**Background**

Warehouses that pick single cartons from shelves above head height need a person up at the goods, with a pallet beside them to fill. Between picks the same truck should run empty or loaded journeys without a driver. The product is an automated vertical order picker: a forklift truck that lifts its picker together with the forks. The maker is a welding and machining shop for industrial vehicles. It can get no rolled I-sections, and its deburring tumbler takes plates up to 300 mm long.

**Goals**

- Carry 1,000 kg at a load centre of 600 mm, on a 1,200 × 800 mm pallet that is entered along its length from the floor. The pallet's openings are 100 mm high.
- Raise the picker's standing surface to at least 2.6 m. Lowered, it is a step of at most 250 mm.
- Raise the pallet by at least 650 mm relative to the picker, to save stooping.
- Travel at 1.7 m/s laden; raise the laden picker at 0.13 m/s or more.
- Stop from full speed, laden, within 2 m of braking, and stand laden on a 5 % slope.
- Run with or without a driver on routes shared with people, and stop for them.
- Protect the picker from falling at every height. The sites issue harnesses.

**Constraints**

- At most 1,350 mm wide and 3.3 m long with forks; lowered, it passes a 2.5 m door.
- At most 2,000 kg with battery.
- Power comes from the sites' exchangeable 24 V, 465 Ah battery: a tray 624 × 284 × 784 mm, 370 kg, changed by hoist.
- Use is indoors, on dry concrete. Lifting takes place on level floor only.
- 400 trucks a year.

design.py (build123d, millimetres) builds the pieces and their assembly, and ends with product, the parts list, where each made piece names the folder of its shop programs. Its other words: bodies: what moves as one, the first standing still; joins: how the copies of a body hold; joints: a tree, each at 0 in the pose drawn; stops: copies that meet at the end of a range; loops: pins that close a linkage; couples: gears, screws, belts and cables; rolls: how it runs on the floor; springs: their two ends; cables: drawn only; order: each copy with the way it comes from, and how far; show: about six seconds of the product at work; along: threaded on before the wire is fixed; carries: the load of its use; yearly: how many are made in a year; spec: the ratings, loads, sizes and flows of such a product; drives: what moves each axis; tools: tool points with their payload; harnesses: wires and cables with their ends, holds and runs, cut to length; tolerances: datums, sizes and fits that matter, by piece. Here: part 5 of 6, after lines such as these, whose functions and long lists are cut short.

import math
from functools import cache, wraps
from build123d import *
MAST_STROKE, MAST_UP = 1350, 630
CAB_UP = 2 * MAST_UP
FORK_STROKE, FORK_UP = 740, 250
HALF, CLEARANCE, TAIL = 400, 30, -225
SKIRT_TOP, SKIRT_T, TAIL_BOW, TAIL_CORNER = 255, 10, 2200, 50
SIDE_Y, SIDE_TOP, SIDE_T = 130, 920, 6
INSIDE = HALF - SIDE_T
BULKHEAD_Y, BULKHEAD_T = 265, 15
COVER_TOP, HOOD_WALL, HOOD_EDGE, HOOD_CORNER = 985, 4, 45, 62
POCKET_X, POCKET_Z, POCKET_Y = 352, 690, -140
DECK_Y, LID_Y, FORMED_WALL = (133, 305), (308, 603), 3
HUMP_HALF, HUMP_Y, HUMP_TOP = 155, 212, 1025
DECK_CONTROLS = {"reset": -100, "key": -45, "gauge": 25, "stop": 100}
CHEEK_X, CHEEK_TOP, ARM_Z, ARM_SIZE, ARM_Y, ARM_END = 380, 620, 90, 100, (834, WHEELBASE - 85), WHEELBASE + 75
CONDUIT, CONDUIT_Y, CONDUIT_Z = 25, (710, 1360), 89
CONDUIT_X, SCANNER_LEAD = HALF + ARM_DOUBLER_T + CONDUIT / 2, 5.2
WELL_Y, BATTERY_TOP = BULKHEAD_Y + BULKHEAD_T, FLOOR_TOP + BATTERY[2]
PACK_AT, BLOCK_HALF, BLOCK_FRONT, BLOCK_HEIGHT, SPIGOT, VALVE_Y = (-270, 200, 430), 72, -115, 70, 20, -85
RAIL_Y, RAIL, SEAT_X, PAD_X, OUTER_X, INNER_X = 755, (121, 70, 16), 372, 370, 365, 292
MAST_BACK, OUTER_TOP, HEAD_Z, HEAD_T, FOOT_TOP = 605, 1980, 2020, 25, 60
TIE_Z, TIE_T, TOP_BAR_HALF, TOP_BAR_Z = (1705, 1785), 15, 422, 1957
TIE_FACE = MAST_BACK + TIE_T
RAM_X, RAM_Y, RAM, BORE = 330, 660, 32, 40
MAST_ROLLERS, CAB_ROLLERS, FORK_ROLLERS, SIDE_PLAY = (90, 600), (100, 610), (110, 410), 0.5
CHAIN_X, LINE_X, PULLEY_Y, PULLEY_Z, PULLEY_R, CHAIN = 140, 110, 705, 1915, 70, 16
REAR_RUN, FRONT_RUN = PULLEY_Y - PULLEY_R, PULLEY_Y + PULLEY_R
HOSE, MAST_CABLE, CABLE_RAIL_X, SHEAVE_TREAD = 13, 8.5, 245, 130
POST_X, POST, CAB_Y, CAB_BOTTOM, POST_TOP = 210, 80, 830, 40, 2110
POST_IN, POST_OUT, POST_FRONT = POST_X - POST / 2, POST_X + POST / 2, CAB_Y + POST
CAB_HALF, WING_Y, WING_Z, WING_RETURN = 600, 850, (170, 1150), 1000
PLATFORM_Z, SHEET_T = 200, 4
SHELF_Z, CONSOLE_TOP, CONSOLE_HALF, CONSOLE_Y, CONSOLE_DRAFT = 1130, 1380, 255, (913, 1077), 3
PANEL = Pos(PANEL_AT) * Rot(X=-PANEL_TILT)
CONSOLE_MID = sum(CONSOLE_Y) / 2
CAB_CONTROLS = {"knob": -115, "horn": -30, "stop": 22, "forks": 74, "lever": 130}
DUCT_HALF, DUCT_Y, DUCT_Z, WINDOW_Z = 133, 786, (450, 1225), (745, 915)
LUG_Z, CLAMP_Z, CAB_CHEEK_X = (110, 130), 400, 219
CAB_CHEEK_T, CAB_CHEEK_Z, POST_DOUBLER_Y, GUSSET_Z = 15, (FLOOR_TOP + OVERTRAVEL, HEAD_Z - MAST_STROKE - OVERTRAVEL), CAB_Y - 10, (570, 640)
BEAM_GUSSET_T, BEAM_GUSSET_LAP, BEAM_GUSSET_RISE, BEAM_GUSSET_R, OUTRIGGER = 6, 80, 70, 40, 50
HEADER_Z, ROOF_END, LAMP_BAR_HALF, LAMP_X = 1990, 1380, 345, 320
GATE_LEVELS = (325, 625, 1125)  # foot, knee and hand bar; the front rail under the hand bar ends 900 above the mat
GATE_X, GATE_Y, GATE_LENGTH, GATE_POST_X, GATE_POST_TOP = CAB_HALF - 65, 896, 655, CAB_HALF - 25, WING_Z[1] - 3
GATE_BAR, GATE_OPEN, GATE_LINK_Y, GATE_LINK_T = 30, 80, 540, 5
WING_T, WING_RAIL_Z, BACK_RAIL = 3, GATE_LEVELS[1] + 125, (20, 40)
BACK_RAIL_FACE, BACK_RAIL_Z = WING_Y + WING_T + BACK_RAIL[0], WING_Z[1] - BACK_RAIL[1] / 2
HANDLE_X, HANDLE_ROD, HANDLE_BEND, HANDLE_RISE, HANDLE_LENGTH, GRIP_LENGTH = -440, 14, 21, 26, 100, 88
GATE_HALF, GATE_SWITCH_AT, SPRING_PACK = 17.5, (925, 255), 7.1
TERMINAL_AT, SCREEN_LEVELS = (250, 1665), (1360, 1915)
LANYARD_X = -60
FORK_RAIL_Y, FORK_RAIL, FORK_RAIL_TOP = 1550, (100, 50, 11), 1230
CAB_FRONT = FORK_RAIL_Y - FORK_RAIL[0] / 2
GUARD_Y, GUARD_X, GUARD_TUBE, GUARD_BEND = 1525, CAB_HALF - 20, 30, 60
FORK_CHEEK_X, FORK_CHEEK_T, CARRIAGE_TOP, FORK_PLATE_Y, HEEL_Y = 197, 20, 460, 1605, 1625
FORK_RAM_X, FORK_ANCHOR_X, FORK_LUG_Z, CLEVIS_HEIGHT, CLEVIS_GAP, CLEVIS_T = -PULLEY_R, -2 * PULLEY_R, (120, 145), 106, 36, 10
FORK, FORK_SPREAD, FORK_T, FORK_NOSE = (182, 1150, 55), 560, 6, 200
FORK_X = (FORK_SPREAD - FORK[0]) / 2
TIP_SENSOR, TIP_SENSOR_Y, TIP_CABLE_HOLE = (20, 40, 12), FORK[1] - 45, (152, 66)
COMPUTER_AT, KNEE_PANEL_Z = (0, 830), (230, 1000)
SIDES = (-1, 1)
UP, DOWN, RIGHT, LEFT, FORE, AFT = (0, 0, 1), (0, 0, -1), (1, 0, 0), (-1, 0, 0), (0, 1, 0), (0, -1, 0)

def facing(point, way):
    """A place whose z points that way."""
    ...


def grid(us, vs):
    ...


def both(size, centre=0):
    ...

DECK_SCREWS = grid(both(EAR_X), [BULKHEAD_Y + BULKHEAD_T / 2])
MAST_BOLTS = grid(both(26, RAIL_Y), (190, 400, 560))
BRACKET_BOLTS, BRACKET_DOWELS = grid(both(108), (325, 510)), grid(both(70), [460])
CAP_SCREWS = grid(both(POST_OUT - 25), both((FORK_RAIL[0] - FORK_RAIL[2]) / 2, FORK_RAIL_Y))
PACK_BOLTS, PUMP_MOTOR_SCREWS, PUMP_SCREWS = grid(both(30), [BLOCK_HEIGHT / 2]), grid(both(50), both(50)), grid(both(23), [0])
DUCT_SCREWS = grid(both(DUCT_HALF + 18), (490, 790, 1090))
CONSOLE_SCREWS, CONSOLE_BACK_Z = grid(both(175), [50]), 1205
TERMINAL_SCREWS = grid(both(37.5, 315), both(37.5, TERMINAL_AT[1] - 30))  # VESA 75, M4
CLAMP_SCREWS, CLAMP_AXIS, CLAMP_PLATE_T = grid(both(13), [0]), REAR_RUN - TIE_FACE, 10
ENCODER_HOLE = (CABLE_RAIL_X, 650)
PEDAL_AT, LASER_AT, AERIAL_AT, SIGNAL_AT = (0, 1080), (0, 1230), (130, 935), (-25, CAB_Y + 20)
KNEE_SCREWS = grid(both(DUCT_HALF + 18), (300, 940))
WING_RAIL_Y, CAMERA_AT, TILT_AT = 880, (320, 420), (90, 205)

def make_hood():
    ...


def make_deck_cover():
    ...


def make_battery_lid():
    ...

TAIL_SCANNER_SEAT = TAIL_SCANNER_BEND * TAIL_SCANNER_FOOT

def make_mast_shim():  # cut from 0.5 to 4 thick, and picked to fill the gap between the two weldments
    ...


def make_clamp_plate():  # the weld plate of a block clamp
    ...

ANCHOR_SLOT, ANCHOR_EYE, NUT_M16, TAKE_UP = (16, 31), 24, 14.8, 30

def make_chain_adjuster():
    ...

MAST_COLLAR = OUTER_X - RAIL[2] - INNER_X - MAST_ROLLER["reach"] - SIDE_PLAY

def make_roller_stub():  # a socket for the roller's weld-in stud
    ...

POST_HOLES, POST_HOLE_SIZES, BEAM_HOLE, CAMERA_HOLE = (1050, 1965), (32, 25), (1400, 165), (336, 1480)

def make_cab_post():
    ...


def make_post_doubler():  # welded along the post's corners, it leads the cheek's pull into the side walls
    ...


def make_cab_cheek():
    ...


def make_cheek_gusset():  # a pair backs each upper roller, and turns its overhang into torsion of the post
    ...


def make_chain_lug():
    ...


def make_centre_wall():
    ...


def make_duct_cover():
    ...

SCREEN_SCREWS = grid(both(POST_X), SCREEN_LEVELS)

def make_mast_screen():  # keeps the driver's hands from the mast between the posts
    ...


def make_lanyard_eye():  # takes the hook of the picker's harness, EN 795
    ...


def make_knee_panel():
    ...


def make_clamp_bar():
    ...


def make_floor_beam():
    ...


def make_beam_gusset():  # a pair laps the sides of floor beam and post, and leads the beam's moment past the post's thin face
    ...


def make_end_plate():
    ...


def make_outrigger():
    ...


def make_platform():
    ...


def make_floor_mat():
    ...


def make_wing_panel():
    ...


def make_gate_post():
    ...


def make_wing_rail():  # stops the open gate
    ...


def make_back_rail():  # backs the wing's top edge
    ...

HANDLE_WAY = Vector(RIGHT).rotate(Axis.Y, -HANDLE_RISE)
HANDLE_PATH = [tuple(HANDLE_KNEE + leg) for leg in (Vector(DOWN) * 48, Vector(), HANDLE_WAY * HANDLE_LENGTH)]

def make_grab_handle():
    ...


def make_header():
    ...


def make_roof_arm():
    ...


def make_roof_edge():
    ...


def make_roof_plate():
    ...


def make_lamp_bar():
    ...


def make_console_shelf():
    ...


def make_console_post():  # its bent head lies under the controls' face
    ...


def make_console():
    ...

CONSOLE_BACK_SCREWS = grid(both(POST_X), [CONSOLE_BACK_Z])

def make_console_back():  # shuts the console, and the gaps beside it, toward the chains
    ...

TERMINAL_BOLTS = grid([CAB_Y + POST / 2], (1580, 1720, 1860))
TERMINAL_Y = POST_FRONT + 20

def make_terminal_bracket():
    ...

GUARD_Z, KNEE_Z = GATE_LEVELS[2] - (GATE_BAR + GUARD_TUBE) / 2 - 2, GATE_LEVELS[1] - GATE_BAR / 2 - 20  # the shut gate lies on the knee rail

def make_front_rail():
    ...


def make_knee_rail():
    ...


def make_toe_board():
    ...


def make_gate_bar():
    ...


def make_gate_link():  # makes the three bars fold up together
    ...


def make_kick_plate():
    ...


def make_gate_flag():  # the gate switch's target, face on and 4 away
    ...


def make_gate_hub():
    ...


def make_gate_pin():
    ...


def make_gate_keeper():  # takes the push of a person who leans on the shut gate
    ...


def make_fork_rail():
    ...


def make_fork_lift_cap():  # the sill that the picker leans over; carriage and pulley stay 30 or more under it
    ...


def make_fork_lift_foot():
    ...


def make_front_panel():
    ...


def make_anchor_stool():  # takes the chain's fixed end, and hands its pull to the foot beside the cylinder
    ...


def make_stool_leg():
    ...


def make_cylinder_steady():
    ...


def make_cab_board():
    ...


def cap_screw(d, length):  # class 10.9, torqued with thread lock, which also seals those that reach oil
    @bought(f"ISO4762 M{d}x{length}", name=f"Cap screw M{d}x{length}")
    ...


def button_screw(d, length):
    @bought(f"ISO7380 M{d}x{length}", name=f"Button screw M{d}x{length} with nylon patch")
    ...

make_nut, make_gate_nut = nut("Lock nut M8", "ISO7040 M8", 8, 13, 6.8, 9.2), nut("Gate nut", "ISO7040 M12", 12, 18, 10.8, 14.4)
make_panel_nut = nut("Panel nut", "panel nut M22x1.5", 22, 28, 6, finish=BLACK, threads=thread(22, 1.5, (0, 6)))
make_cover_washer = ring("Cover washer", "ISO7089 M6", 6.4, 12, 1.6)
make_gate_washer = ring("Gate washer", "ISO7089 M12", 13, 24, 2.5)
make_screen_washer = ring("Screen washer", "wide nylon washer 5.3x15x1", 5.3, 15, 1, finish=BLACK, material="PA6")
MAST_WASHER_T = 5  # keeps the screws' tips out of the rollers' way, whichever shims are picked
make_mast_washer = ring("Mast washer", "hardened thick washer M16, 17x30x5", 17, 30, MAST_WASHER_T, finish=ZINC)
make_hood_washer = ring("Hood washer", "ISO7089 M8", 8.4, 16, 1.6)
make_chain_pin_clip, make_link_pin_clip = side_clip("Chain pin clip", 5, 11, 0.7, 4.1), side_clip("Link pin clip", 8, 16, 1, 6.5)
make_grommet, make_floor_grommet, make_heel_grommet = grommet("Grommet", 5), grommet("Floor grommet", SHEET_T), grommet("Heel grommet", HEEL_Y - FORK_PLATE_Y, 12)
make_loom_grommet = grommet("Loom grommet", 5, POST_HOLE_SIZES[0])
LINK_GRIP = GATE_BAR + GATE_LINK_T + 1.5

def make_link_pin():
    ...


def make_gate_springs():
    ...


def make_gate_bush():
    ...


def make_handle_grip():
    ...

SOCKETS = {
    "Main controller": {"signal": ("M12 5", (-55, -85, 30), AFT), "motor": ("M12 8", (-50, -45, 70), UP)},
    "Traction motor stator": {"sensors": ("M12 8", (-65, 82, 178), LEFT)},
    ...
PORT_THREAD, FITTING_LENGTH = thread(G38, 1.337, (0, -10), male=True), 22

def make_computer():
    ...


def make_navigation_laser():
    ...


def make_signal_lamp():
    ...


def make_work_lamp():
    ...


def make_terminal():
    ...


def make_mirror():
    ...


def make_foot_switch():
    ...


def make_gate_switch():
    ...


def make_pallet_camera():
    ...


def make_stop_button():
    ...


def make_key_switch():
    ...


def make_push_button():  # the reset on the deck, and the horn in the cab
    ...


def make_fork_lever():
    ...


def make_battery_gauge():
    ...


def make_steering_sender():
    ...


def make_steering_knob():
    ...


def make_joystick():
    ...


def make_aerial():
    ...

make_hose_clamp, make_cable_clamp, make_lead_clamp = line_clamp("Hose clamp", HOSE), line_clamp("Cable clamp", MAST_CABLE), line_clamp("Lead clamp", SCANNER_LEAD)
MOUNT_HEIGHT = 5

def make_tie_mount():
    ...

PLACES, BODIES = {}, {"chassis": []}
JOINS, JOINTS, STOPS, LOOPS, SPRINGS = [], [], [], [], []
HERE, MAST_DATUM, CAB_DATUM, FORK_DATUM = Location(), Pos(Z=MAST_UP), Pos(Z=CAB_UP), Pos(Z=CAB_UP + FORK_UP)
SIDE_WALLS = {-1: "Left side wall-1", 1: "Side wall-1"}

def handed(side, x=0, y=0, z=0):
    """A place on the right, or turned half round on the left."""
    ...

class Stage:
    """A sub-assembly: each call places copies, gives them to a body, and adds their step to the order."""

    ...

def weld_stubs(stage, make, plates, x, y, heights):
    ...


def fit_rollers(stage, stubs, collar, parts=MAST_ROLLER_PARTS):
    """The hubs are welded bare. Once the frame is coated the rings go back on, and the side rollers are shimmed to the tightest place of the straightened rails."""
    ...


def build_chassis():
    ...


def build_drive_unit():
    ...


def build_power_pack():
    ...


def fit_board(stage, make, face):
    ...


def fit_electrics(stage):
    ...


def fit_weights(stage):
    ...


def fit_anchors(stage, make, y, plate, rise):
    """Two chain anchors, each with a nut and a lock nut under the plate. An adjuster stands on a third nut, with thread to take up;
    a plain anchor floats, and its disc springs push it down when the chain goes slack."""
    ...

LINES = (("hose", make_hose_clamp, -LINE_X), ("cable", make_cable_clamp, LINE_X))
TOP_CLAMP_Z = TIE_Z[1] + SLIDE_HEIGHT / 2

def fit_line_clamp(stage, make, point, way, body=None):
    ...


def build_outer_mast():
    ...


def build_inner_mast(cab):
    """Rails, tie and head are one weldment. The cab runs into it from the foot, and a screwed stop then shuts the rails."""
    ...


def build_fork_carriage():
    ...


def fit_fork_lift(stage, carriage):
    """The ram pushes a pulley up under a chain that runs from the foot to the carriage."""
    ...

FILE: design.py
def weld_cab(stage):
    wall = stage.put(make_centre_wall, Pos(Y=CAB_Y))
    lug = stage.put(make_chain_lug, HERE, AFT, weld=wall)
    stage.put(make_clamp_bar, Pos(-DUCT_HALF, CAB_Y - 20, CLAMP_Z), AFT, weld=wall)
    posts = [stage.put(make_cab_post, Pos(s * POST_X, CAB_Y + POST / 2, CAB_BOTTOM), FORE, weld=wall) for s in SIDES]
    doublers = [stage.put(make_post_doubler, Pos(X=s * POST_X), (s, 0, 0), weld=[post, lug]) for s, post in zip(SIDES, posts)]
    cheeks = [stage.put(make_cab_cheek, Pos(X=s * (CAB_CHEEK_X - CAB_CHEEK_T / 2)), (s, 0, 0), weld=[doubler, lug]) for s, doubler in zip(SIDES, doublers)]
    for s, *roots in zip(SIDES, doublers, cheeks):
        for z in GUSSET_Z:
            stage.put(make_cheek_gusset, Pos(Z=z) * Rot(Y=90 - 90 * s), AFT, weld=roots)
    beams = [stage.put(make_floor_beam, Pos(s * POST_X, POST_FRONT, (CAB_BOTTOM + PLATFORM_Z) / 2), FORE, weld=post) for s, post in zip(SIDES, posts)]
    gussets = [
        stage.put(make_beam_gusset, Pos(X=s * (POST_X + face * (POST + BEAM_GUSSET_T) / 2)), (s * face, 0, 0), weld=roots)
        for face in SIDES
        for s, *roots in zip(SIDES, posts, beams)
    ]
    end = stage.put(make_end_plate, Pos(Y=CAB_FRONT), FORE, weld=beams)
    foot = stage.put(make_fork_lift_foot, HERE, FORE, weld=end)
    rails = [stage.put(make_fork_rail, handed(s, POST_OUT, FORK_RAIL_Y), FORE, weld=[end, foot]) for s in SIDES]
    riggers = [
        stage.put(make_outrigger, handed(s, *at, (PLATFORM_Z + WING_Z[0]) / 2), (s, 0, 0), weld=root)
        for s, *roots in zip(SIDES, gussets[2:], beams, rails)
        for at, root in zip([(POST_OUT + BEAM_GUSSET_T, WING_RAIL_Y), (POST_OUT, 1200), (POST_OUT, GUARD_Y)], roots)
    ]
    platform = stage.put(make_platform, HERE, UP, POST_TOP, weld=beams + riggers)
    panel = stage.put(make_front_panel, Pos(Y=CAB_FRONT), weld=rails)
    stage.put(make_cylinder_steady, Pos(FORK_RAM_X, FORK_RAIL_Y, 520), FORE, weld=panel)
    legs = [stage.put(make_stool_leg, Pos(X=x), FORE, weld=[foot, end]) for x in both(24, FORK_ANCHOR_X)]
    stage.put(make_anchor_stool, Pos(FORK_ANCHOR_X, FORK_RAIL_Y), FORE, weld=[*legs, end])
    for s, post, rail in zip(SIDES, posts, rails):
        upright = stage.put(make_gate_post, Pos(s * GATE_POST_X, WING_RAIL_Y + 20, PLATFORM_Z + SHEET_T), weld=platform)
        for z in GATE_LEVELS:
            stage.put(make_gate_pin, facing((s * (GATE_X + GATE_HALF), GATE_Y, z), (-s, 0, 0)), (-s, 0, 0), weld=upright)
        stage.put(make_wing_rail, handed(s, POST_OUT, WING_RAIL_Y, WING_RAIL_Z), AFT, weld=[post, upright])
        top = stage.put(make_back_rail, handed(s, POST_OUT, BACK_RAIL_FACE - BACK_RAIL[0] / 2, BACK_RAIL_Z), AFT, weld=[post, upright])
        stage.put(make_wing_panel, Pos(Z=sum(WING_Z) / 2) * Rot(Y=90 - 90 * s), (s, 0, 0), weld=[post, platform, top])
        guard = stage.put(make_front_rail, handed(s, y=GUARD_Y), weld=[platform, rail])
        knee = stage.put(make_knee_rail, handed(s, POST_OUT, GUARD_Y, KNEE_Z), FORE, weld=[rail, guard])
        toe = stage.put(make_toe_board, handed(s, y=GUARD_Y + (GUARD_TUBE + SHEET_T) / 2), FORE, weld=[platform, rail])
        for z, root, offset in zip(GATE_LEVELS, (toe, knee, guard), (GUARD_TUBE / 2, -10, -GUARD_TUBE / 2)):
            stage.put(make_gate_keeper, Pos(s * GATE_X, GUARD_Y + offset, z), AFT, weld=root)
    stage.put(make_grab_handle, HERE, FORE, weld="Back rail-1")
    shelf = stage.put(make_console_shelf, Pos(Z=SHELF_Z), FORE, weld=posts + [wall])
    for x, _ in CONSOLE_SCREWS:
        stage.put(make_console_post, Pos(X=x), weld=shelf)
    header = stage.put(make_header, Pos(-POST_IN, CAB_Y + 24, (HEADER_Z + POST_TOP) / 2), UP, 130, weld=posts)
    stage.put(make_lanyard_eye, Pos(X=LANYARD_X), FORE, weld=header)
    arms = [stage.put(make_roof_arm, Pos(s * POST_X, POST_FRONT, POST_TOP - 15), FORE, weld=post) for s, post in zip(SIDES, posts)]
    stage.put(make_roof_edge, Pos(0, ROOF_END, POST_TOP), FORE, weld=arms)
    stage.put(make_lamp_bar, Pos(-LAMP_BAR_HALF, CAB_Y + 20, POST_TOP + 12.5), weld=posts)
    stage.put(make_roof_plate, Pos(Z=POST_TOP), weld=arms)
    return weld_stubs(stage, make_roller_stub, cheeks, CAB_CHEEK_X, RAIL_Y, CAB_ROLLERS)


def fit_panel_nut(stage, face, wall):
    stage.put(make_panel_nut, face * Pos(Z=-wall - 6), tuple(-face.z_axis.direction), 45)


def fit_control(stage, make, face, wall):
    stage.fix(make, face, travel=80)
    fit_panel_nut(stage, face, wall)


def screw_down(stage, face, points):
    stage.fix(make_cover_washer, face, points, travel=160)
    stage.fix(button_screw(6, 16), face, points, 1.6, travel=160)


def screw_pane(stage, face, points):
    stage.fix(make_screen_washer, face, points)
    stage.fix(button_screw(5, 10), face, points, 1)


def fit_gate(stage, s, name):
    """Three bars on pins of the gate post and a link between them: a parallelogram that folds up out of the doorway."""
    back, bodies = (-s, 0, 0), (f"{name} foot bar", name, f"{name} hand bar")
    for k, (z, body) in enumerate(zip(GATE_LEVELS, bodies)):
        pivot = Pos(s * GATE_X, GATE_Y, z)
        gate = Stage(body, body, CAB_DATUM * pivot)
        bar = gate.put(make_gate_bar, Pos(Y=-GATE_BAR / 2))
        if not k:
            kick = gate.put(make_kick_plate, HERE, DOWN, weld=bar)
            gate.put(make_gate_flag, HERE, AFT, weld=kick)
        hub = gate.put(make_gate_hub, facing((0, 0, 0), RIGHT), RIGHT, weld=bar)
        bushes = {end: gate.put(make_gate_bush, facing((end * (GATE_HALF - 1), 0, 0), (end, 0, 0)), (end, 0, 0), press=hub) for end in SIDES}
        gate.plug(bar, (GATE_BAR, GATE_BAR, 2), (0, GATE_LENGTH - GATE_BAR / 2, 0), FORE)  # the hub shuts the other end
        raised = {"at": list(gate.datum.position), "axis": list(RIGHT), "angle": 60}
        stage.mount(gate, turn=raised, path=[[-s * 70, 0, 0], [0, 150, 0], [s * 300, 0, 0]])  # raised, in by the doorway and onto its pin, then down into the keeper
        face = pivot * facing((-s * GATE_HALF, 0, 0), back)
        for make, level in ((make_gate_washer, 0), (make_gate_springs, 2.5), (make_gate_nut, 2.5 + SPRING_PACK)):  # 2 kN on the flanges hold each bar with 6 N m
            stage.fix(make, face, level=level, travel=35)
        stage.hinge(body, "cab", pivot.position, RIGHT, **({"range": [0, GATE_OPEN], "holds_by": [bushes[s], f"Gate pin-{2 + 3 * (s > 0)}"]} if body == name else {}))
        if body == name:
            STOPS.extend({"joint": name, "at": at, "between": [bar, f"{rail}-{1 + (s > 0)}"]} for at, rail in ((0, "Knee rail"), (GATE_OPEN, "Wing rail")))
    link, x, y = f"{name} link", s * (GATE_X - (GATE_BAR + GATE_LINK_T) / 2 - 0.8), GATE_Y + GATE_LINK_Y
    stage.put(make_gate_link, Pos(x, y), back, 40, link)
    for z, body in zip(GATE_LEVELS, bodies):
        head = facing((s * (GATE_X + GATE_BAR / 2), y, z), back)
        pin = stage.put(make_link_pin, head, (s, 0, 0), body=body)
        stage.put(make_link_pin_clip, head * Pos(Z=LINK_GRIP), tuple(-head.x_axis.direction), 25, body, snap=pin)
        if body == name:
            stage.hinge(link, body, (x, y, z), RIGHT)
        else:
            LOOPS.append({"between": [link, body], "at": [x, y, z + CAB_UP], "axis": list(RIGHT)})

def build_cab(carriage):
    stage = Stage("cab", "cab", CAB_DATUM)
    fit_rollers(stage, weld_cab(stage), MAST_COLLAR)
    for k, s in enumerate(SIDES, 1):
        stage.plug("Lamp bar-1", (40, 25, 4), (s * LAMP_BAR_HALF, CAB_Y + 20, POST_TOP + 12.5), (s, 0, 0))
        stage.plug("Clamp bar-1", (40, 40, 5), (s * DUCT_HALF, CAB_Y - 20, CLAMP_Z), (s, 0, 0))
        stage.plug(f"Gate post-{k}", (40, 80, 4), (s * GATE_POST_X, WING_RAIL_Y + 20, GATE_POST_TOP), UP)
        for (z, make), face in grid(zip(POST_HOLES, (make_loom_grommet, make_grommet)), SIDES):
            stage.grommet(f"Cab post-{k}", (s * POST_X + face * POST / 2, CAB_Y + POST / 2, z), (face, 0, 0), make)
        stage.grommet("Floor beam-2", (POST_X + s * POST / 2, *BEAM_HOLE), (s, 0, 0))
    for name in ("Loom", "Hose", "Mast cable"):
        stage.edge("Centre wall-1", name, SHEET_T, FORE, CAB_Y + SHEET_T)
    stage.edge("Console shelf-1", "Shelf", SHEET_T, UP, SHELF_Z)
    stage.edge("Roof plate-1", "Roof", SHEET_T, UP, POST_TOP + SHEET_T)
    stage.grommet("Platform-1", (*CAMERA_HOLE, PLATFORM_Z + SHEET_T), UP, make_floor_grommet)
    fit_fork_lift(stage, carriage)
    for s in SIDES:
        stage.screw_on(make_gate_switch, "gate switch", (s * (GATE_POST_X - 20), *GATE_SWITCH_AT), (-s, 0, 0))  # sees the flag only while the gate is shut
    stage.put(make_floor_mat, Pos(Z=PLATFORM_Z + SHEET_T), glue="Platform-1")
    stage.screw_on(make_foot_switch, "pedal", (*PEDAL_AT, PLATFORM_Z + SHEET_T), UP)
    stage.screw_on(make_pallet_camera, "camera", (CAMERA_AT[0], CAB_FRONT, CAMERA_AT[1]), FORE)
    stage.put(make_handle_grip, Plane(HANDLE_PATH[2], z_dir=HANDLE_WAY).location * Pos(Z=6 - GRIP_LENGTH), tuple(HANDLE_WAY), GRIP_LENGTH, glue="Grab handle-1")
    stage.screw_on(make_computer, "computer", (COMPUTER_AT[0], CAB_Y, COMPUTER_AT[1]), AFT)
    stage.screw_on(make_navigation_laser, "laser", (*LASER_AT, POST_TOP + SHEET_T), UP)  # guides the truck while the mast switch sees the cab down; aloft, the driver steers
    stage.screw_on(make_signal_lamp, "signal", (*SIGNAL_AT, POST_TOP + 25), UP)
    fit_control(stage, make_aerial, Pos(*AERIAL_AT, POST_TOP + SHEET_T), SHEET_T)
    stage.put(make_mirror, Pos(75, CAB_Y + 24, HEADER_Z), DOWN, glue="Header-1")
    for s in SIDES:
        stage.put(make_work_lamp, handed(s, LAMP_X, CAB_Y + 20, POST_TOP), (s, 0, 0), 200)
    stage.fix(cap_screw(8, 35), HERE, grid(both(LAMP_X), [CAB_Y + 20]), POST_TOP + 25)
    terminal = Stage("terminal", "cab", CAB_DATUM)
    terminal.put(make_terminal_bracket)
    terminal.put(make_terminal, facing((TERMINAL_AT[0], TERMINAL_Y, TERMINAL_AT[1]), FORE), FORE)
    terminal.fix(button_screw(4, 12), facing((0, TERMINAL_Y - SHEET_T, 0), AFT), TERMINAL_SCREWS)
    stage.mount(terminal, FORE)
    stage.fix(button_screw(5, 10), facing((POST_OUT + SHEET_T, 0, 0), RIGHT), TERMINAL_BOLTS)
    fit_board(stage, make_cab_board, Pos(0, CONSOLE_MID, SHELF_Z))
    for _, make, x in LINES:
        fit_line_clamp(stage, make, (x, CAB_Y - 40, CLAMP_Z), AFT)
    fit_anchors(stage, make_chain_adjuster, FRONT_RUN, LUG_Z, NUT_M16 + TAKE_UP)
    return stage


def build_console():
    desk = Stage("console", "cab", CAB_DATUM)
    desk.put(make_console)
    knob, out = PANEL * Pos(X=CAB_CONTROLS["knob"]), tuple(PANEL.z_axis.direction)
    pair = desk.unit([(make_steering_sender, "cab"), (make_steering_knob, "steering knob")], knob, out)
    fit_panel_nut(desk, knob, FORMED_WALL)
    desk.hinge("steering knob", "cab", knob.position, out, holds_by=pair)  # steers by wire
    for name, make in (("horn", make_push_button), ("stop", make_stop_button), ("forks", make_fork_lever), ("lever", make_joystick)):
        fit_control(desk, make, PANEL * Pos(X=CAB_CONTROLS[name]), FORMED_WALL)
    return desk


def close_cab(stage, desk):
    stage.body, stage.datum = "cab", CAB_DATUM
    stage.mount(desk, path=[[0, 0, 130], [0, 180, 0], [-2 * CAB_HALF, 0, 0]])
    screw_down(stage, PANEL, CONSOLE_SCREWS)
    stage.put(make_duct_cover, HERE, UP, 800)
    stage.fix(button_screw(4, 6), facing((0, CAB_Y - 2, 0), AFT), DUCT_SCREWS, travel=20)
    stage.put(make_console_back, HERE, UP, POST_TOP - SHELF_Z + 100)
    screw_pane(stage, facing((0, CAB_Y - FORMED_WALL, 0), AFT), CONSOLE_BACK_SCREWS)
    stage.put(make_mast_screen, Pos(Y=POST_FRONT), UP, 60, beyond=(-900, 0, 0))
    screw_pane(stage, facing((0, POST_FRONT + SHEET_T, 0), FORE), SCREEN_SCREWS)
    stage.put(make_knee_panel, HERE, FORE, 400, beyond=(0, 0, 900))
    stage.fix(button_screw(4, 6), facing((0, CAB_Y + SHEET_T + 2, 0), FORE), KNEE_SCREWS, travel=400)
    stage.put(make_fork_lift_cap, Pos(Z=FORK_RAIL_TOP))
    stage.fix(button_screw(5, 12), HERE, CAP_SCREWS, FORK_RAIL_TOP + SHEET_T)
    for s, hand in zip(SIDES, ("left gate", "right gate")):
        fit_gate(stage, s, hand)
    stage.body, stage.datum = "chassis", HERE


def build_deck():
    deck = Stage("deck cover", "chassis")
    deck.put(make_deck_cover)
    for name, make in (("reset", make_push_button), ("key", make_key_switch), ("gauge", make_battery_gauge), ("stop", make_stop_button)):
        fit_control(deck, make, Pos(DECK_CONTROLS[name], HUMP_Y, HUMP_TOP), FORMED_WALL)
    return deck


def close_chassis(stage, deck):
    stage.mount(deck)
    screw_down(stage, Pos(Z=COVER_TOP), DECK_SCREWS)
    stage.put(make_battery_lid, rests=SIDE_WALLS.values())
    stage.put(make_hood, HERE, AFT, 400)
    pockets, floor = grid(both(POCKET_X), [POCKET_Z]), facing((0, POCKET_Y, 0), AFT)
    stage.fix(make_hood_washer, floor, pockets)
    stage.fix(button_screw(8, 16), floor, pockets, 1.6)


truck, mast = build_chassis(), build_outer_mast()
fit_electrics(truck)
fit_weights(truck)
truck.mount(build_power_pack(), path=[[0, -100, 0], [60, 0, 0], [0, 0, SIDE_TOP]])
truck.fix(cap_screw(10, 30), facing((PACK_AT[0], WELL_Y, PACK_AT[2]), FORE), PACK_BOLTS)
truck.mount(build_drive_unit(), path=[[0, -20, 0], [6, 0, 35], [0, -35, 0], [0, -40, 30], [0, 0, SKIRT_TOP - 30], [0, -400, 0]])
truck.fix(cap_screw(16, 35), facing((0, WELL_Y, 0), FORE), BRACKET_BOLTS)
truck.mount(mast, UP, SIDE_TOP)
for side in SIDES:
    truck.put(make_mast_shim, Pos(X=side * (PAD_X + SEAT_X) / 2), FORE, 150)
    for fastener, level in ((make_mast_washer, 0), (cap_screw(16, 35), MAST_WASHER_T)):
        truck.fix(fastener, facing((side * CHEEK_X, 0, 0), (side, 0, 0)), [(side * y, z) for y, z in MAST_BOLTS], level)
carriage = build_fork_carriage()
cab = build_cab(carriage)
truck.mount(build_inner_mast(cab), UP, HEAD_Z)
truck.fix(cap_screw(12, 40), MAST_DATUM, grid(both(RAM_X), [RAM_Y]), HEAD_Z + HEAD_T, "inner mast")
console, deck = build_console(), build_deck()


# ================================================================ wiring and hoses
# B+, B-: battery, 24 V. 200 A fuse, two contactors in series and bus bars to the main controller, which feeds the traction motor (U, V, W, 130 A)
#     and the pump motor (P+, P-, 160 A); 20 A fuse to the steering controller (15 A); 15 A fuse to the converter, which the key switches on.
#     The main controller holds what it draws for both motors together to the battery socket's 175 A.
# +24V: converter, 12 A, to the chassis board. Its fuses give +24V_CAB (6.3 A, mast cable), +24V_CTRL (8 A, safety controller and its outputs),
#     +24V_SCAN (1.5 A, through that controller's sockets to the scanners, the mast's switches, the tilt sensor and the traction and angle encoders),
#     +24V_AUX (2 A; horn, spot, flasher) and +24V_SENS (0.5 A; logic, pressure, lift height).
# +24V_CAB: the cab board's fuses give +24V_PC (4 A; computer, which feeds terminal, laser and camera over their data cables),
#     +24V_AUX (2 A, lamps) and +24V_SENS (0.5 A; steering knob, joystick, fork lever, horn button, gate switches, fork height, fork tip sensors).
# Stop circuit, inputs: stop buttons, scanners, encoders, tilt sensor, slack chain switches, mast switch, gates, foot switch and hand sensor each reach the safety controller on two
#     channels (_A, _B), past both boards' processors; contacts, the key's MANUAL and AUTOMATIC and the tip sensors answer its test pulses (TEST_A, TEST_B).
# Stop circuit, outputs: two paths, in separate plugs; either one takes the power off traction, pump and steering and holds both lifts.
#     Through the chassis board: +24V_SAFE feeds the first contactor and both controllers' enable inputs, +24V_LOWER the lowering valve.
#     Straight from the safety controller, switched on both poles: the second contactor, the brake, both seat valves and the steering's second enable.
#     Each output is pulse-tested for bridges, and both contactors' mirror contacts must be shut before a start. The steering holds the course until the truck stands.
# Manual: travel and lifts need the foot switch at every height; once the mast switch loses the cab, also both gates shut, and the speed is limited.
#     The mast's seat valve opens only while one hand lies on the knob's sensor and the other works the joystick, which keeps both out of the mast.
#     A sensor that is covered before the foot switch is pressed counts as free.
# Automatic: the key on the deck selects it, and it starts from the reset button beside it, with the cab down, both gates shut and the foot switch free.
#     A gate that opens, the foot switch or a stop button ends it until the next reset.
# Fields: from speed, direction and wheel angle the safety controller picks each scanner's fields over the safety bus (FIELD_H, FIELD_L); WARNING slows the truck.
#     Forks first at full speed, the right scanner's field reaches 2.5 m past the pallet, over the cab's width.
#     Tail first it allows 1.2 m/s, so that the laden truck stands within 1 m, short of what the curtain finds lying on the floor.
#     At a pallet it allows 0.3 m/s and picks fields that leave out only the pallet's own outline; there the tip sensors stop it, within 0.1 m.
# A slack chain cuts +24V_LOWER and stops travel; lifting stays possible, which draws the chain taut again.
# Beyond 1 degree of tilt the main controller refuses to lift, and while the mast switch doesn't see the cab both contactors open;
#     +24V_LOWER and the seat valves stay live for lowering.
HARNESSES = []


def placed(copy, point, way):
    """A point and a direction of a copy, in the truck's frame."""
    title, number = copy.rsplit("-", 1)
    axis = Axis(point, way).located(PLACES[title][int(number) - 1])
    return [[round(v, 3) + 0.0 for v in vector] for vector in (axis.position, axis.direction)]


def socket(copy, name=None):
    sockets = SOCKETS[copy.rsplit("-", 1)[0]]
    plug, mouth, way = sockets[name or next(iter(sockets))]
    at, out = placed(copy, mouth, way)
    return {"on": copy, "by": plug, "keyed": "label", "at": at, "out": out, "row": placed(copy, mouth, facing(mouth, way).x_axis.direction)[1]}


def lug(copy, pad, way, stud=UP):
    at, out = placed(copy, pad, way)
    return {"on": copy, "by": "ring M8", "at": at, "out": out, "row": placed(copy, pad, stud)[1]}


def headers(copy, **refs):
    return {name: {"board": copy, "ref": ref, "keyed": "label"} for name, ref in refs.items()}


def weld_on(stage, make, host, face, travel):
    """Adds a small piece to a frame, as the last before it is coated."""
    name = stage.copy(make, face)
    stage.steps.insert(stage.coated, {"put": [name], "from": list(face.z_axis.direction), "travel": travel})
    stage.coated += 1
    JOINS.append([name, host, "weld"])
    return name


def tie(stage, host, point, way, along, bundle, travel=40):
    """A tie through a steel base."""
    name = weld_on(stage, make_tie_mount, host, Plane(point, x_dir=along, z_dir=way).location, travel)
    at, along = placed(name, (0, 0, MOUNT_HEIGHT + bundle / 2 + 0.2), RIGHT)
    return {"tie": name, "at": at, "along": along}


def clamp(stage, host, point, way, along, make=make_hose_clamp):
    """A block clamp, bolted to a weld plate."""
    face = Plane(point, x_dir=Vector(along).cross(Vector(way)), z_dir=way).location
    weld_on(stage, make_clamp_plate, host, face, 25)
    name = stage.copy(make, face * Pos(Z=CLAMP_PLATE_T))
    screws = [stage.copy(cap_screw(5, 35), face * Pos(*at, CLAMP_PLATE_T + 26)) for at in CLAMP_SCREWS]
    stage.steps[stage.coated : stage.coated] = [{"put": names, "from": list(way), "travel": 40} for names in ([name], screws)]
    at, along = placed(name, (0, 0, CLAMP_AXIS), FORE)
    return {"by": name, "at": at, "along": along}


def bulkhead_tie(x, z, along, bundle):
    return tie(truck, "Bulkhead-1", (x, BULKHEAD_Y, z), AFT, along, bundle)


RAIL_LEVELS = (420, 740, 1060, 1380, 1560)


def wall_tie(side, y, z, bundle):
    return tie(truck, SIDE_WALLS[side], (side * INSIDE, y, z), (-side, 0, 0), FORE, bundle, 25)


def wall_clamp(side, y, z):
    return clamp(truck, SIDE_WALLS[side], (side * INSIDE, y, z), (-side, 0, 0), FORE)


def rail_ties(bundle):
    return {f"rail{k}": {"tie": "Cable rail-2", "at": [CABLE_RAIL_X, TIE_FACE + 0.2 + bundle / 2, z], "along": list(UP)} for k, z in enumerate(RAIL_LEVELS, 1)}


def cab_wall_tie(x, z, bundle):
    return tie(cab, "Centre wall-1", (x, CAB_Y + SHEET_T, z), FORE, UP, bundle)


def beam_tie(side, y, z, bundle):
    return tie(cab, f"Floor beam-{1 + (side > 0)}", (side * POST_IN, y, z), (-side, 0, 0), FORE, bundle)


def line_clamps(title, x):
    return {"top": {"by": f"{title}-1", "at": [x, REAR_RUN, TOP_CLAMP_Z], "along": list(UP)}, "cab": {"by": f"{title}-2", "at": [x, FRONT_RUN, CAB_UP + CLAMP_Z], "along": list(DOWN)}}


def after_cab(items):
    return {name: {**item, "after": "@inner mast"} for name, item in items.items()}


def in_cab(*points):
    return [[x, y, z + CAB_UP] for x, y, z in points]


def up_post(side, *levels):
    """Into a cab post by its lower inner hole, and up inside it."""
    y = CAB_Y + POST / 2
    return in_cab((side * POST_IN, y, POST_HOLES[0]), *[(side * (POST_X + 8), y, z) for z in (POST_HOLES[0] + 70, *levels)])


def over_sheave(x, d):
    radius = (SHEAVE_TREAD + d) / 2 + 0.5
    return [[x, PULLEY_Y - radius * math.cos(a), PULLEY_Z + MAST_UP + radius * math.sin(a)] for a in map(math.radians, range(0, 181, 45))]


def slack_bow(side):
    """Close under the crosstie, for the tensioner's travel."""
    return [[side * 232, 636, 1490], [side * 195, 618, 1575], [side * 125, 612, 1620], [side * LINE_X, REAR_RUN - 2, 1705]]


COLOURS = {"+": "red", "B+": "red", "GND": "black", "B-": "black", "CANH": "yellow", "CANL": "green", "STOP": "orange"}


def cores(*links):
    """Net, pin, pin, colour and amps of each link (net, pin, pin, amps)."""
    colour = lambda net, k: next((c for start, c in COLOURS.items() if net.startswith(start)), ("white", "blue", "grey", "violet")[k % 4])
    return [[net, str(a), str(b), colour(net, k), amps] for k, (net, a, b, amps) in enumerate(links)]


def wires(start, end, size, *links):
    return [[net, f"{start}.{a}", f"{end}.{b}", f"{size} {colour}", amps] for net, a, b, colour, amps in cores(*links)]


def cable(kind, start, end, *links, **facts):
    return {"kind": kind, "from": start, "to": end, **({"cores": cores(*links)} if links else {}), **facts}


def hybrid(kind, start, end, d, size, power, signals):
    """A cable whose power cores are of a larger size than the rest."""
    heavy = [[net, a, b, f"{colour} {size}", amps] for net, a, b, colour, amps in cores(*power)]
    return {"kind": kind, "from": start, "to": end, "cores": heavy + cores(*signals), "d": d}


def switch_cable(start, end, supply, net, pins):
    """To a safety switch: its supply, first output, ground and second output, from these pins."""
    return cable("4x0.25 cable", start, end, *[(name, pin, k, 0.1) for k, (name, pin) in enumerate(zip((supply, f"{net}_A", "GND", f"{net}_B"), pins), 1)])


def harness(name, ends, holds, runs, cover=None, **lines):
    runs = [{"via": run, "cover": cover} if cover and isinstance(run, list) else run for run in runs]
    HARNESSES.append({"name": name, "after": truck.steps[-1]["put"][0], "ends": ends, "holds": holds, "runs": runs, **lines})
    for end in ends.values():
        if end.get("by") == "ring M8":
            truck.fix(make_nut, facing(end["at"], end["row"]), level=3, travel=25)


# ---------------------------------------------------------------- hoses
LIFT_HOSE = 13


def fitting(copy, mouth=(0, 0, FITTING_LENGTH), way=UP):
    at, out = placed(copy, mouth, way)
    return {"on": copy, "by": "fitting", "at": at, "out": out}


def cylinder_port(number, base=None):
    return {**fitting(f"Burst valve-{number}"), "on": base or f"Cylinder base-{number}", "drawn": f"Burst valve-{number}"}


harness(
    "Left lift hose", {"block": fitting("Hose tee-1", (26, 0, 34), RIGHT), "ram": cylinder_port(1)}, {"wall": wall_clamp(-1, 320, 110)},
    [["block", 610, [-250, 25, 385], [-335, 35, 280], [-368, 150, 125], [-368, 272, 108], "wall", 305, [-352, 480, 102], "ram"]],
    cables=[cable("black hydraulic hose DN6, 225 bar", "block", "ram", d=LIFT_HOSE, colour="black")],
)
harness(
    "Right lift hose", {"block": fitting("Hose tee-1", (0, 0, 56)), "ram": cylinder_port(2)},
    {**{name: clamp(truck, "Bulkhead-1", (x, BULKHEAD_Y, 100), AFT, RIGHT) for name, x in (("left", -40), ("right", 150))}, "wall": wall_clamp(1, 330, 110)},
    [["block", 445, [-200, 112, 240], [-145, 140, 140], [-108, 222, 102], "left", 191, "right", 330, [295, 200, 100], [360, 262, 107], "wall", 295, [352, 480, 102], "ram"]],
    cables=[cable("black hydraulic hose DN6, 225 bar", "block", "ram", d=LIFT_HOSE, colour="black")],
)
harness(
    "Fork hose", {"block": fitting("Hose adaptor-1"), "ram": cylinder_port(3, "Fork cylinder base-1")},
    {
        "wall": wall_clamp(-1, 400, 190), **{f"rail{k}": clamp(mast, "Cable rail-1", (-CABLE_RAIL_X, TIE_FACE, z), FORE, UP) for k, z in enumerate(RAIL_LEVELS[:4], 1)},
        **line_clamps("Hose clamp", -LINE_X), **{f"beam{k}": clamp(cab, "Floor beam-1", (-POST_IN, y, 98), RIGHT, FORE) for k, y in enumerate((1020, 1270), 1)},
    },
    [
        ["block", 485, [-340, 110, 300], [-372, 160, 205], [-368, 272, 188], "wall", 470, [-325, 560, 185], [-290, 628, 240], "rail1", 321, "rail2", 321, "rail3", 321, "rail4"],
        ["rail4", 520, *slack_bow(-1), "top", 1860, *over_sheave(-LINE_X, HOSE), "cab"],
        ["cab", 615, *in_cab((-LINE_X, FRONT_RUN, 250), (-LINE_X, FRONT_RUN, 140), (-LINE_X, FRONT_RUN, 112), (-LINE_X, 792, 76), (-LINE_X, 832, 66)), "beam1", 251, "beam2", 255, "ram"],
    ],
    cables=[cable("black thermoplastic hydraulic hose DN8, 210 bar", "block", "ram", d=HOSE, colour="black")],
)

# ---------------------------------------------------------------- chassis
harness(
    "Board supply", {"converter": socket("Converter-1", "out"), **headers("Chassis board-1", board="J1")}, {}, [["converter", 130, "board"]], "sleeve",
    wires=wires("converter", "board", "1 mm2", ("+24V", 1, 1, 5.5), ("+24V", 2, 2, 5.5), ("GND", 3, 3, 5.5), ("GND", 4, 4, 5.5)),
)
CHANNELS = [[*[f"{net}_{channel}" for net in ("TEST", "STOP", "PEDAL", "HAND", "LEFT_GATE", "RIGHT_GATE")], tip] for channel, tip in zip("AB", ("LEFT_TIP", "RIGHT_TIP"))]
SAFETY_PINS = ("+24V_CTRL", "+24V_CTRL", "CANH", *CHANNELS[0], "+24V_SAFE", "+24V_SCAN", "GND", "GND", "CANL", *CHANNELS[1], "+24V_LOWER", "GND")
LINK_PINS = ("+24V_CAB", "+24V_CAB", "CANH", *CHANNELS[0], "GND", "GND", "CANL", *CHANNELS[1])


def straight(pins, amps):
    """Links from each pin to the same pin, for the nets that amps names."""
    return [(net, k, k, amps[net]) for k, net in enumerate(pins, 1) if net in amps]


SIGNALS = dict.fromkeys(("CANH", "CANL", *CHANNELS[0], *CHANNELS[1]), 0.1)
harness(
    "Safety link", {"safety": socket("Safety controller-1", "board"), **headers("Chassis board-1", board="J6")}, {}, [["board", 175, "safety"]], "sleeve",
    wires=wires("board", "safety", "0.75 mm2", *straight(SAFETY_PINS, {"+24V_CTRL": 2.7, "+24V_SCAN": 1.4, "GND": 2, "+24V_SAFE": 0.7, "+24V_LOWER": 0.85})),
    cables=[cable("16x0.14 cable, twisted pairs", "board", "safety", *straight(SAFETY_PINS, SIGNALS))],
)
harness(
    "Drive loom",
    {
        **headers("Chassis board-1", drive="J5", lift="J3"), "safety": socket("Safety controller-1", "outputs"), "first": socket("Contactor-1"), "second": socket("Contactor-2"),
        "brake": socket("Brake body-1"), "controller": socket("Main controller-1"), "steering": socket("Steering controller-1", "enable"),
        "pressure": socket("Pressure sensor-1"), "mast": socket("Lift valve-2"), "lowering": socket("Lowering valve-1"), "forks": socket("Lift valve-1"),
    },
    {"t1": bulkhead_tie(110, 560, LEFT, 9), "t2": bulkhead_tie(45, 560, LEFT, 10), "t3": bulkhead_tie(-50, 560, LEFT, 9), "t4": bulkhead_tie(-140, 560, LEFT, 6),
     "t5": bulkhead_tie(62, 697, RIGHT, 8), "valves": {"at": [-198, 150, 630], "along": [-1, -1, 0]}},
    [
        ["drive", 115, "t1", 67, "t2", 98, "t3", 95, "t4", 155, [-180, 215, 590], "valves", 65, "mast"], ["valves", 120, "lowering"], ["valves", 155, "forks"], ["lift", 140, "t1"],
        ["t2", 250, [8, 215, 590], [8, 205, 670], "t5", 165, "safety"], ["t5", 150, "first"], ["t5", 190, "second"], ["t1", 235, [165, 205, 480], "steering"],
        ["t2", 200, [0, 200, 585], "brake"], ["t3", 150, "controller"], ["t3", 215, [-85, 200, 535], [-80, 135, 480], "pressure"],
    ],
    "tape",
    wires=wires("drive", "first", "0.5 mm2", ("+24V_SAFE", 1, 1, 0.5), ("CONTACTOR", 4, 2, 0.5))
    + wires("drive", "controller", "0.5 mm2", ("+24V_SAFE", 2, 2, 0.1), ("GND", 5, 3, 0.1), ("CANH", 3, 4, 0.1), ("CANL", 6, 5, 0.1))
    + wires("lift", "lowering", "0.5 mm2", ("+24V_LOWER", 1, 1, 0.85), ("LOWERING", 5, 2, 0.85))
    + wires("lift", "pressure", "0.5 mm2", ("+24V_SENS", 4, 1, 0.1), ("GND", 7, 3, 0.1), ("PRESSURE", 8, 4, 0.1))
    + wires("safety", "second", "0.5 mm2", ("+SECOND", 1, 1, 0.5), ("-SECOND", 9, 2, 0.5), ("TEST_B", 7, 3, 0.1), ("MIRROR_B", 15, 4, 0.1))
    + wires("safety", "first", "0.5 mm2", ("TEST_A", 6, 3, 0.1), ("MIRROR_A", 14, 4, 0.1))
    + wires("safety", "brake", "0.5 mm2", ("+BRAKE", 2, 1, 1.7), ("-BRAKE", 10, 2, 1.7))
    + wires("safety", "mast", "0.5 mm2", ("+MAST_VALVE", 3, 1, 0.75), ("-MAST_VALVE", 11, 2, 0.75))
    + wires("safety", "forks", "0.5 mm2", ("+FORK_VALVE", 4, 1, 0.75), ("-FORK_VALVE", 12, 2, 0.75))
    + wires("safety", "steering", "0.5 mm2", ("+ENABLE", 5, 1, 0.1), ("-ENABLE", 13, 2, 0.1)),
)
SENSOR_CORES = (("+24V_SCAN", 1, 1, 0.2), ("CHANNEL_A", 2, 2, 0.1), ("GND", 3, 3, 0.2), ("CHANNEL_B", 4, 4, 0.1))
harness(
    "Traction encoder", {"safety": socket("Safety controller-1", "encoder"), "encoder": socket("Traction encoder-1")}, {}, [["safety", 205, [110, 60, 645], "encoder"]],
    cables=[cable("4x0.25 cable", "safety", "encoder", *SENSOR_CORES)],
)
harness(
    "Angle encoder", {"safety": socket("Safety controller-1", "angle"), "encoder": socket("Angle encoder-1")}, {}, [["safety", 210, [-55, 195, 585], "encoder"]],
    cables=[cable("4x0.25 cable", "safety", "encoder", *SENSOR_CORES)],
)
harness(
    "Tilt sensor", {"safety": socket("Safety controller-1", "tilt"), "sensor": socket("Tilt sensor-1")}, {}, [["safety", 108, "sensor"]],
    cables=[cable("4x0.25 cable", "safety", "sensor", ("+24V_SCAN", 1, 1, 0.1), ("TILT_A", 2, 2, 0.1), ("GND", 3, 3, 0.1), ("TILT_B", 4, 4, 0.1))],
)
SCANNER_KIND, SCANNER_CORES = "8x0.14 cable, twisted pairs", (*SENSOR_CORES, ("FIELD_H", 5, 5, 0.1), ("FIELD_L", 6, 6, 0.1), ("WARNING", 7, 7, 0.1))
SCANNER_CABLE = [cable(SCANNER_KIND, "safety", "scanner", *SCANNER_CORES, d=SCANNER_LEAD)]
MOTOR_SENSORS = ("+12V", "SENSOR_GND", "SPEED_A", "SPEED_B", "WINDING_A", "WINDING_B")
harness(
    "Motor sensors", {"controller": socket("Main controller-1", "motor"), "motor": socket("Traction motor stator-1")}, {}, [["controller", 265, [-145, 95, 700], [-160, 82, 600], "motor"]],
    cables=[cable("6x0.25 screened cable", "controller", "motor", *[(net, k, k, 0.1) for k, net in enumerate(MOTOR_SENSORS, 1)])],
)
harness(
    "Left scanner", {"safety": socket("Safety controller-1", "left"), "scanner": {**socket("Safety scanner-2"), "exit": list(AFT), "row": list(UP)}},
    {"t1": bulkhead_tie(-165, 650, LEFT, 5), "t2": bulkhead_tie(-310, 745, LEFT, 5), "t3": bulkhead_tie(-378, 620, DOWN, 5), "t4": bulkhead_tie(-375, 300, DOWN, 5), "wall": wall_tie(-1, 400, 145, 5)},
    [["safety", 160, "t1", 185, [-225, 256, 700], "t2", 175, [-372, 256, 715], "t3", 330, "t4", 240, [-370, 275, 230], "wall", 185, "scanner"]],
    cables=SCANNER_CABLE, after="Minus bar-1",
)
harness(
    "Right scanner", {"safety": socket("Safety controller-1", "right"), "scanner": {**socket("Safety scanner-3"), "exit": list(AFT), "row": list(UP)}},
    {
        "t1": bulkhead_tie(290, 608, RIGHT, 5), "t2": bulkhead_tie(362, 520, DOWN, 5), "t3": tie(truck, SIDE_WALLS[1], (INSIDE, 200, 300), LEFT, DOWN, 5), "wall": wall_tie(1, 450, 150, 5),
        **{f"arm{k}": clamp(truck, "Arm cheek-2", (HALF, y + s * 35, CONDUIT_Z), RIGHT, FORE, make_lead_clamp) for k, (s, y) in enumerate(zip(SIDES, CONDUIT_Y), 1)},  # in line with the conduit
    },
    [["safety", 100, "t1", 130, "t2", 240, "t3", 330, [370, 262, 205], "wall", 265, [397, 545, 82], "arm1", 720, "arm2", 145, "scanner"]],
    cables=SCANNER_CABLE, after="Minus bar-1",
)
harness(
    "Steering supply", {"fuses": socket("Fuse box-1", "steering"), "controller": socket("Steering controller-1", "supply")},
    {"t1": bulkhead_tie(381, 620, DOWN, 8), "t2": bulkhead_tie(381, 480, DOWN, 8)}, [["fuses", 245, [350, 160, 740], [380, 215, 690], "t1", 145, "t2", 190, [350, 195, 400], "controller"]], "sleeve",
    wires=wires("fuses", "controller", "2.5 mm2 silicone", ("B+", 1, 1, 15), ("B-", 2, 2, 15)),
)
harness(
    "Steering motor", {"controller": socket("Steering controller-1", "motor"), "motor": socket("Steering motor-1")}, {}, [["controller", 330, [275, 80, 385], [345, 30, 480], "motor"]],
    cables=[hybrid("6x0.5 hybrid cable", "controller", "motor", 9.5, "2.5 mm2", [("M+", 1, 1, 13), ("M-", 3, 3, 13)], [(net, k, k, 0.1) for k, net in enumerate(("+5V", "GND", "ANGLE_A", "ANGLE_B"), 5)])],
)
harness(
    "Steering signal", {**headers("Chassis board-1", board="J7"), "controller": socket("Steering controller-1", "signal"), "horn": socket("Horn-1")},
    {"t1": bulkhead_tie(215, 450, DOWN, 6)}, [["board", 120, "t1", 115, "controller"], ["t1", 230, [222, 212, 410], [225, 210, 325], "horn"]], "tape",
    wires=wires("board", "controller", "0.5 mm2", ("+24V_SAFE", 1, 1, 0.1), ("GND", 4, 3, 0.1), ("CANH", 3, 2, 0.1), ("CANL", 6, 4, 0.1))
    + wires("board", "horn", "0.5 mm2", ("+24V_AUX", 2, 1, 0.5), ("HORN", 5, 2, 0.5)),
)
harness(
    "Deck loom",
    {
        "fuses": socket("Fuse box-1", "control"), "converter": socket("Converter-1", "in"), "safety": socket("Safety controller-1", "deck"),
        "stop": socket("Stop button-2"), "gauge": socket("Battery gauge-1"), "key": socket("Key switch-1"), "reset": socket("Push button-2"),
    },
    {"t1": bulkhead_tie(191, 705, UP, 12), "t2": bulkhead_tie(185, 860, UP, 12)},
    [
        ["converter", 155, [210, 182, 655], [190, 220, 655], "t1", 160, "t2", 195, "stop"], ["t2", 245, "gauge"], ["t2", 310, "key"], ["t2", 365, "reset"],
        ["safety", 180, [158, 172, 652], [182, 220, 660], "t1"], ["t1", 195, [191, 225, 745], [215, 155, 748], "fuses"],
    ],
    "tape",
    wires=wires("fuses", "converter", "1 mm2", ("B+", 1, 1, 6), ("B+", 2, 2, 6), ("B-", 4, 4, 6), ("B-", 5, 5, 6))
    + wires("fuses", "key", "0.5 mm2", ("B+KEY", 3, 1, 0.2)) + wires("key", "converter", "0.5 mm2", ("KEY_ON", 2, 3, 0.1))
    + wires("converter", "gauge", "0.5 mm2", ("KEY_ON", 6, 1, 0.1)) + wires("fuses", "gauge", "0.5 mm2", ("B-", 6, 2, 0.1)),
    cables=[
        cable("4x0.25 cable", "safety", "stop", ("TEST_A", 1, 1, 0.1), ("STOP_C", 2, 2, 0.1), ("TEST_B", 3, 3, 0.1), ("STOP_D", 4, 4, 0.1)),
        cable("4x0.25 cable", "safety", "key", ("TEST_A", 6, 3, 0.1), ("MANUAL", 7, 4, 0.1), ("TEST_B", 8, 5, 0.1), ("AUTOMATIC", 9, 6, 0.1)),
        cable("2x0.25 cable", "safety", "reset", ("TEST_A", 5, 1, 0.1), ("RESET", 10, 2, 0.1)),
    ],
)

# ---------------------------------------------------------------- mast
harness(
    "Mast loom",
    {
        **headers("Chassis board-1", link="J2", lamps="J4"), **after_cab(headers("Cab board-1", console="J1")),
        "spot": socket("Blue spot-1"), "flasher": socket("Flashing lamp-1"), "height": socket("Height encoder-1"),
        "safety": {**socket("Safety controller-1", "mast"), "fitted_in_place": True},
        "tail": socket("Safety controller-1", "tail"), "scanner": {**socket("Safety scanner-1"), "exit": list(LEFT), "row": list(TAIL_SCANNER_SEAT.z_axis.direction)},
        "down": socket("Mast switch-1"), "left": socket("Slack chain switch-1"), "right": socket("Slack chain switch-2"),
    },
    {
        "t1": tie(truck, SIDE_WALLS[1], (INSIDE, 165, 330), LEFT, DOWN, 19), "wall": wall_tie(1, 420, 190, 19), **rail_ties(18), **after_cab(line_clamps("Cable clamp", LINE_X)),
        **{f"tie{k}": tie(mast, "Crosstie-1", (x, MAST_BACK, TIE_Z[0] + 11), AFT, LEFT, d) for k, (x, d) in enumerate(((150, 11), (-60, 5), (-280, 5)), 1)},
        "plate": tie(mast, "Anchor plate-1", (205, 664, TIE_Z[0] + TIE_T), UP, LEFT, 5),
        **after_cab({f"up{k}": cab_wall_tie(LINE_X, z, MAST_CABLE) for k, z in enumerate((480, 720, 960), 1)}),
    },
    [
        ["link", 240, [345, 170, 465], "t1"], ["lamps", 250, [325, 170, 465], "t1"], {"via": ["safety", 455, [140, 160, 570], [330, 145, 450], "t1"], "cover": "ties"},
        ["tail", 490, [85, 135, 585], [200, 135, 520], [335, 135, 445], "t1"], ["rail5", 315, [232, 612, 1660], [220, 596, 1705], [218, 595, 1765], "scanner"],
        {"via": ["t1", 360, [365, 190, 235], [348, 272, 200], "wall", 446, [338, 555, 185], [318, 622, 245], "rail1", 321, "rail2", 321, "rail3", 321, "rail4", 181, "rail5"], "cover": "ties"},
        ["rail4", 510, *slack_bow(1), "top", 1854, *over_sheave(LINE_X, MAST_CABLE), "cab"],
        ["cab", 280, *in_cab((LINE_X, 785, 345), (LINE_X, 825, 328), (LINE_X, 855, 375)), "up1", 242, "up2", 242, "up3"],
        ["up3", 400, *in_cab((125, 905, 1030), (140, 965, 1128), (95, 962, 1205)), "console"],
        ["rail5", 220, [218, 616, 1660], [195, 592, 1705], "tie1", 211, "tie2", 221, "tie3", 140, "spot"], ["tie1", 120, "flasher"],
        ["rail5", 240, [*ENCODER_HOLE, TIE_Z[0] + 5], [232, 660, 1740], "plate", 130, "height"],
        ["rail5", 325, [*ENCODER_HOLE, TIE_Z[0] + 5], [232, 645, 1770], [200, 638, 1785], "right"], ["tie2", 270, [-150, 590, 1740], [-170, 592, 1790], [-172, 618, 1808], "left"],
        ["wall", 420, [338, 555, 165], [305, 615, 150], [245, 632, 165], [205, 612, 225], "down"],
    ],
    cables=[
        hybrid("20x0.14 robot cable, twisted pairs", "link", "console", MAST_CABLE, "0.75 mm2", straight(LINK_PINS, {"+24V_CAB": 2.1, "GND": 2.1}), straight(LINK_PINS, SIGNALS)),
        cable(SCANNER_KIND, "tail", "scanner", *SCANNER_CORES, d=SCANNER_LEAD),
        switch_cable("safety", "down", "+24V_SCAN", "CAB_DOWN", (1, 2, 7, 8)),
        switch_cable("safety", "left", "+24V_SCAN", "LEFT_CHAIN", (3, 4, 9, 10)),
        switch_cable("safety", "right", "+24V_SCAN", "RIGHT_CHAIN", (5, 6, 11, 12)),
        cable("2x0.5 cable", "lamps", "spot", ("+24V_AUX", 1, 1, 0.35), ("SPOT", 5, 2, 0.35)),
        cable("2x0.5 cable", "lamps", "flasher", ("+24V_AUX", 2, 1, 0.15), ("FLASHER", 6, 2, 0.15)),
        cable("3x0.25 cable", "lamps", "height", ("+24V_SENS", 3, 1, 0.1), ("GND", 7, 2, 0.1), ("LIFT_HEIGHT", 4, 3, 0.1)),
    ],
    after="@outer mast",
)

# ---------------------------------------------------------------- cab
harness(
    "Computer link", {**headers("Cab board-1", board="J2"), "computer": socket("Computer-1", "bus")}, {},
    [["board", 415, *in_cab((-90, 960, 1195), (-130, 960, 1128), (-90, 895, 1060), (-56, 832, 1040)), "computer"]],
    cables=[cable("4x0.5 cable, twisted pairs", "board", "computer", ("+24V_PC", 1, 2, 3), ("GND", 3, 3, 3), ("CANH", 2, 4, 0.1), ("CANL", 4, 5, 0.1))],
)
harness(
    "Console loom",
    {
        **headers("Cab board-1", board="J3"), "knob": socket("Steering sender-1"), "lever": socket("Joystick-1"), "stop": socket("Stop button-1"),
        "forks": socket("Fork lever-1"), "horn": socket("Push button-1"),
    },
    {}, [["board", 175, "knob"], ["board", 145, "horn"], ["board", 155, "stop"], ["board", 180, "forks"], ["board", 225, "lever"]],
    cables=[
        cable("6x0.14 cable", "board", "knob", ("+24V_SENS", 1, 1, 0.1), ("GND", 11, 3, 0.1), ("STEER_A", 2, 2, 0.1), ("STEER_B", 12, 4, 0.1), ("HAND_A", 8, 5, 0.1), ("HAND_B", 18, 6, 0.1)),
        cable("4x0.25 cable", "board", "lever", ("+24V_SENS", 3, 1, 0.1), ("GND", 13, 3, 0.1), ("TRAVEL", 4, 2, 0.1), ("LIFT", 14, 4, 0.1)),
        cable("3x0.25 cable", "board", "forks", ("+24V_SENS", 5, 1, 0.1), ("GND", 15, 3, 0.1), ("FORK_LIFT", 6, 2, 0.1)),
        cable("2x0.25 cable", "board", "horn", ("+24V_SENS", 7, 1, 0.1), ("HORN_BUTTON", 16, 2, 0.1)),
        cable("4x0.25 cable", "board", "stop", ("TEST_A", 9, 1, 0.1), ("STOP_A", 19, 2, 0.1), ("TEST_B", 10, 3, 0.1), ("STOP_B", 20, 4, 0.1)),
    ],
)


def to_lamp(side):
    return in_cab((side * POST_OUT, CAB_Y + POST / 2, POST_HOLES[1]), (side * 285, 875, 2030), (side * 320, 878, 2078))


def through_post(side):
    y = CAB_Y + POST / 2
    return in_cab((side * (POST_IN - 10), y, POST_HOLES[0]), (side * (POST_OUT + 10), y, POST_HOLES[0]))


def through_heel(side):
    return in_cab(*[(side * TIP_CABLE_HOLE[0], y, FORK_UP + TIP_CABLE_HOLE[1] + rise) for y, rise in ((FORK_PLATE_Y - 16, 25), (FORK_PLATE_Y, 0), (HEEL_Y + 10, 0))])


def tip_coupling(number, sign, mate):
    """One half of an inline pair behind the fork plate; the sensor's half has sign 1."""
    x, z, way = ((40, 415, LEFT), (TIP_CABLE_HOLE[0], 260, DOWN))[number - 1]
    return {"on": "Fork plate-1", "by": "M8 4", "keyed": "label", "at": [x, FORK_PLATE_Y - 7, CAB_UP + FORK_UP + z], "out": [sign * v for v in way], "mates": mate}


def plate_tie(x, z, along):
    return tie(carriage, "Fork plate-1", (x, FORK_PLATE_Y, z), AFT, along, 4)


def tip_harness(number, hand, holds, lead):
    side = SIDES[number - 1]
    harness(
        f"{hand} fork tip", {"loom": {**tip_coupling(number, 1, f"Floor loom.tip{number}"), "fitted_in_place": True}, "sensor": socket(f"Fork tip sensor-{number}")},
        {
            **holds, "heel": plate_tie(side * TIP_CABLE_HOLE[0], 170, DOWN),
            "fork": tie(carriage, f"Fork-{number}", (side * FORK_X, HEEL_Y + 835, CLEARANCE + FORK[2] - FORK_T), DOWN, FORE, 4),
        },
        [["loom", *lead, "heel", 1000, *through_heel(side), "fork", 260, "sensor"]],
        cables=[cable("4x0.14 robot cable", "loom", "sensor", *straight(TIP_PINS[number - 1], dict.fromkeys(TIP_PINS[number - 1], 0.1)), d=3.6)], after="Fork tip sensor-2",
    )


TIP_PINS = [("+24V_SENS", nets[0], "GND", nets[-1]) for nets in CHANNELS]
tip_harness(1, "Left", {"top": plate_tie(-60, 415, LEFT), "side": plate_tie(-TIP_CABLE_HOLE[0], 330, DOWN)}, (75, "top", 145, "side", 161))
tip_harness(2, "Right", {}, [62])
harness(
    "Floor loom",
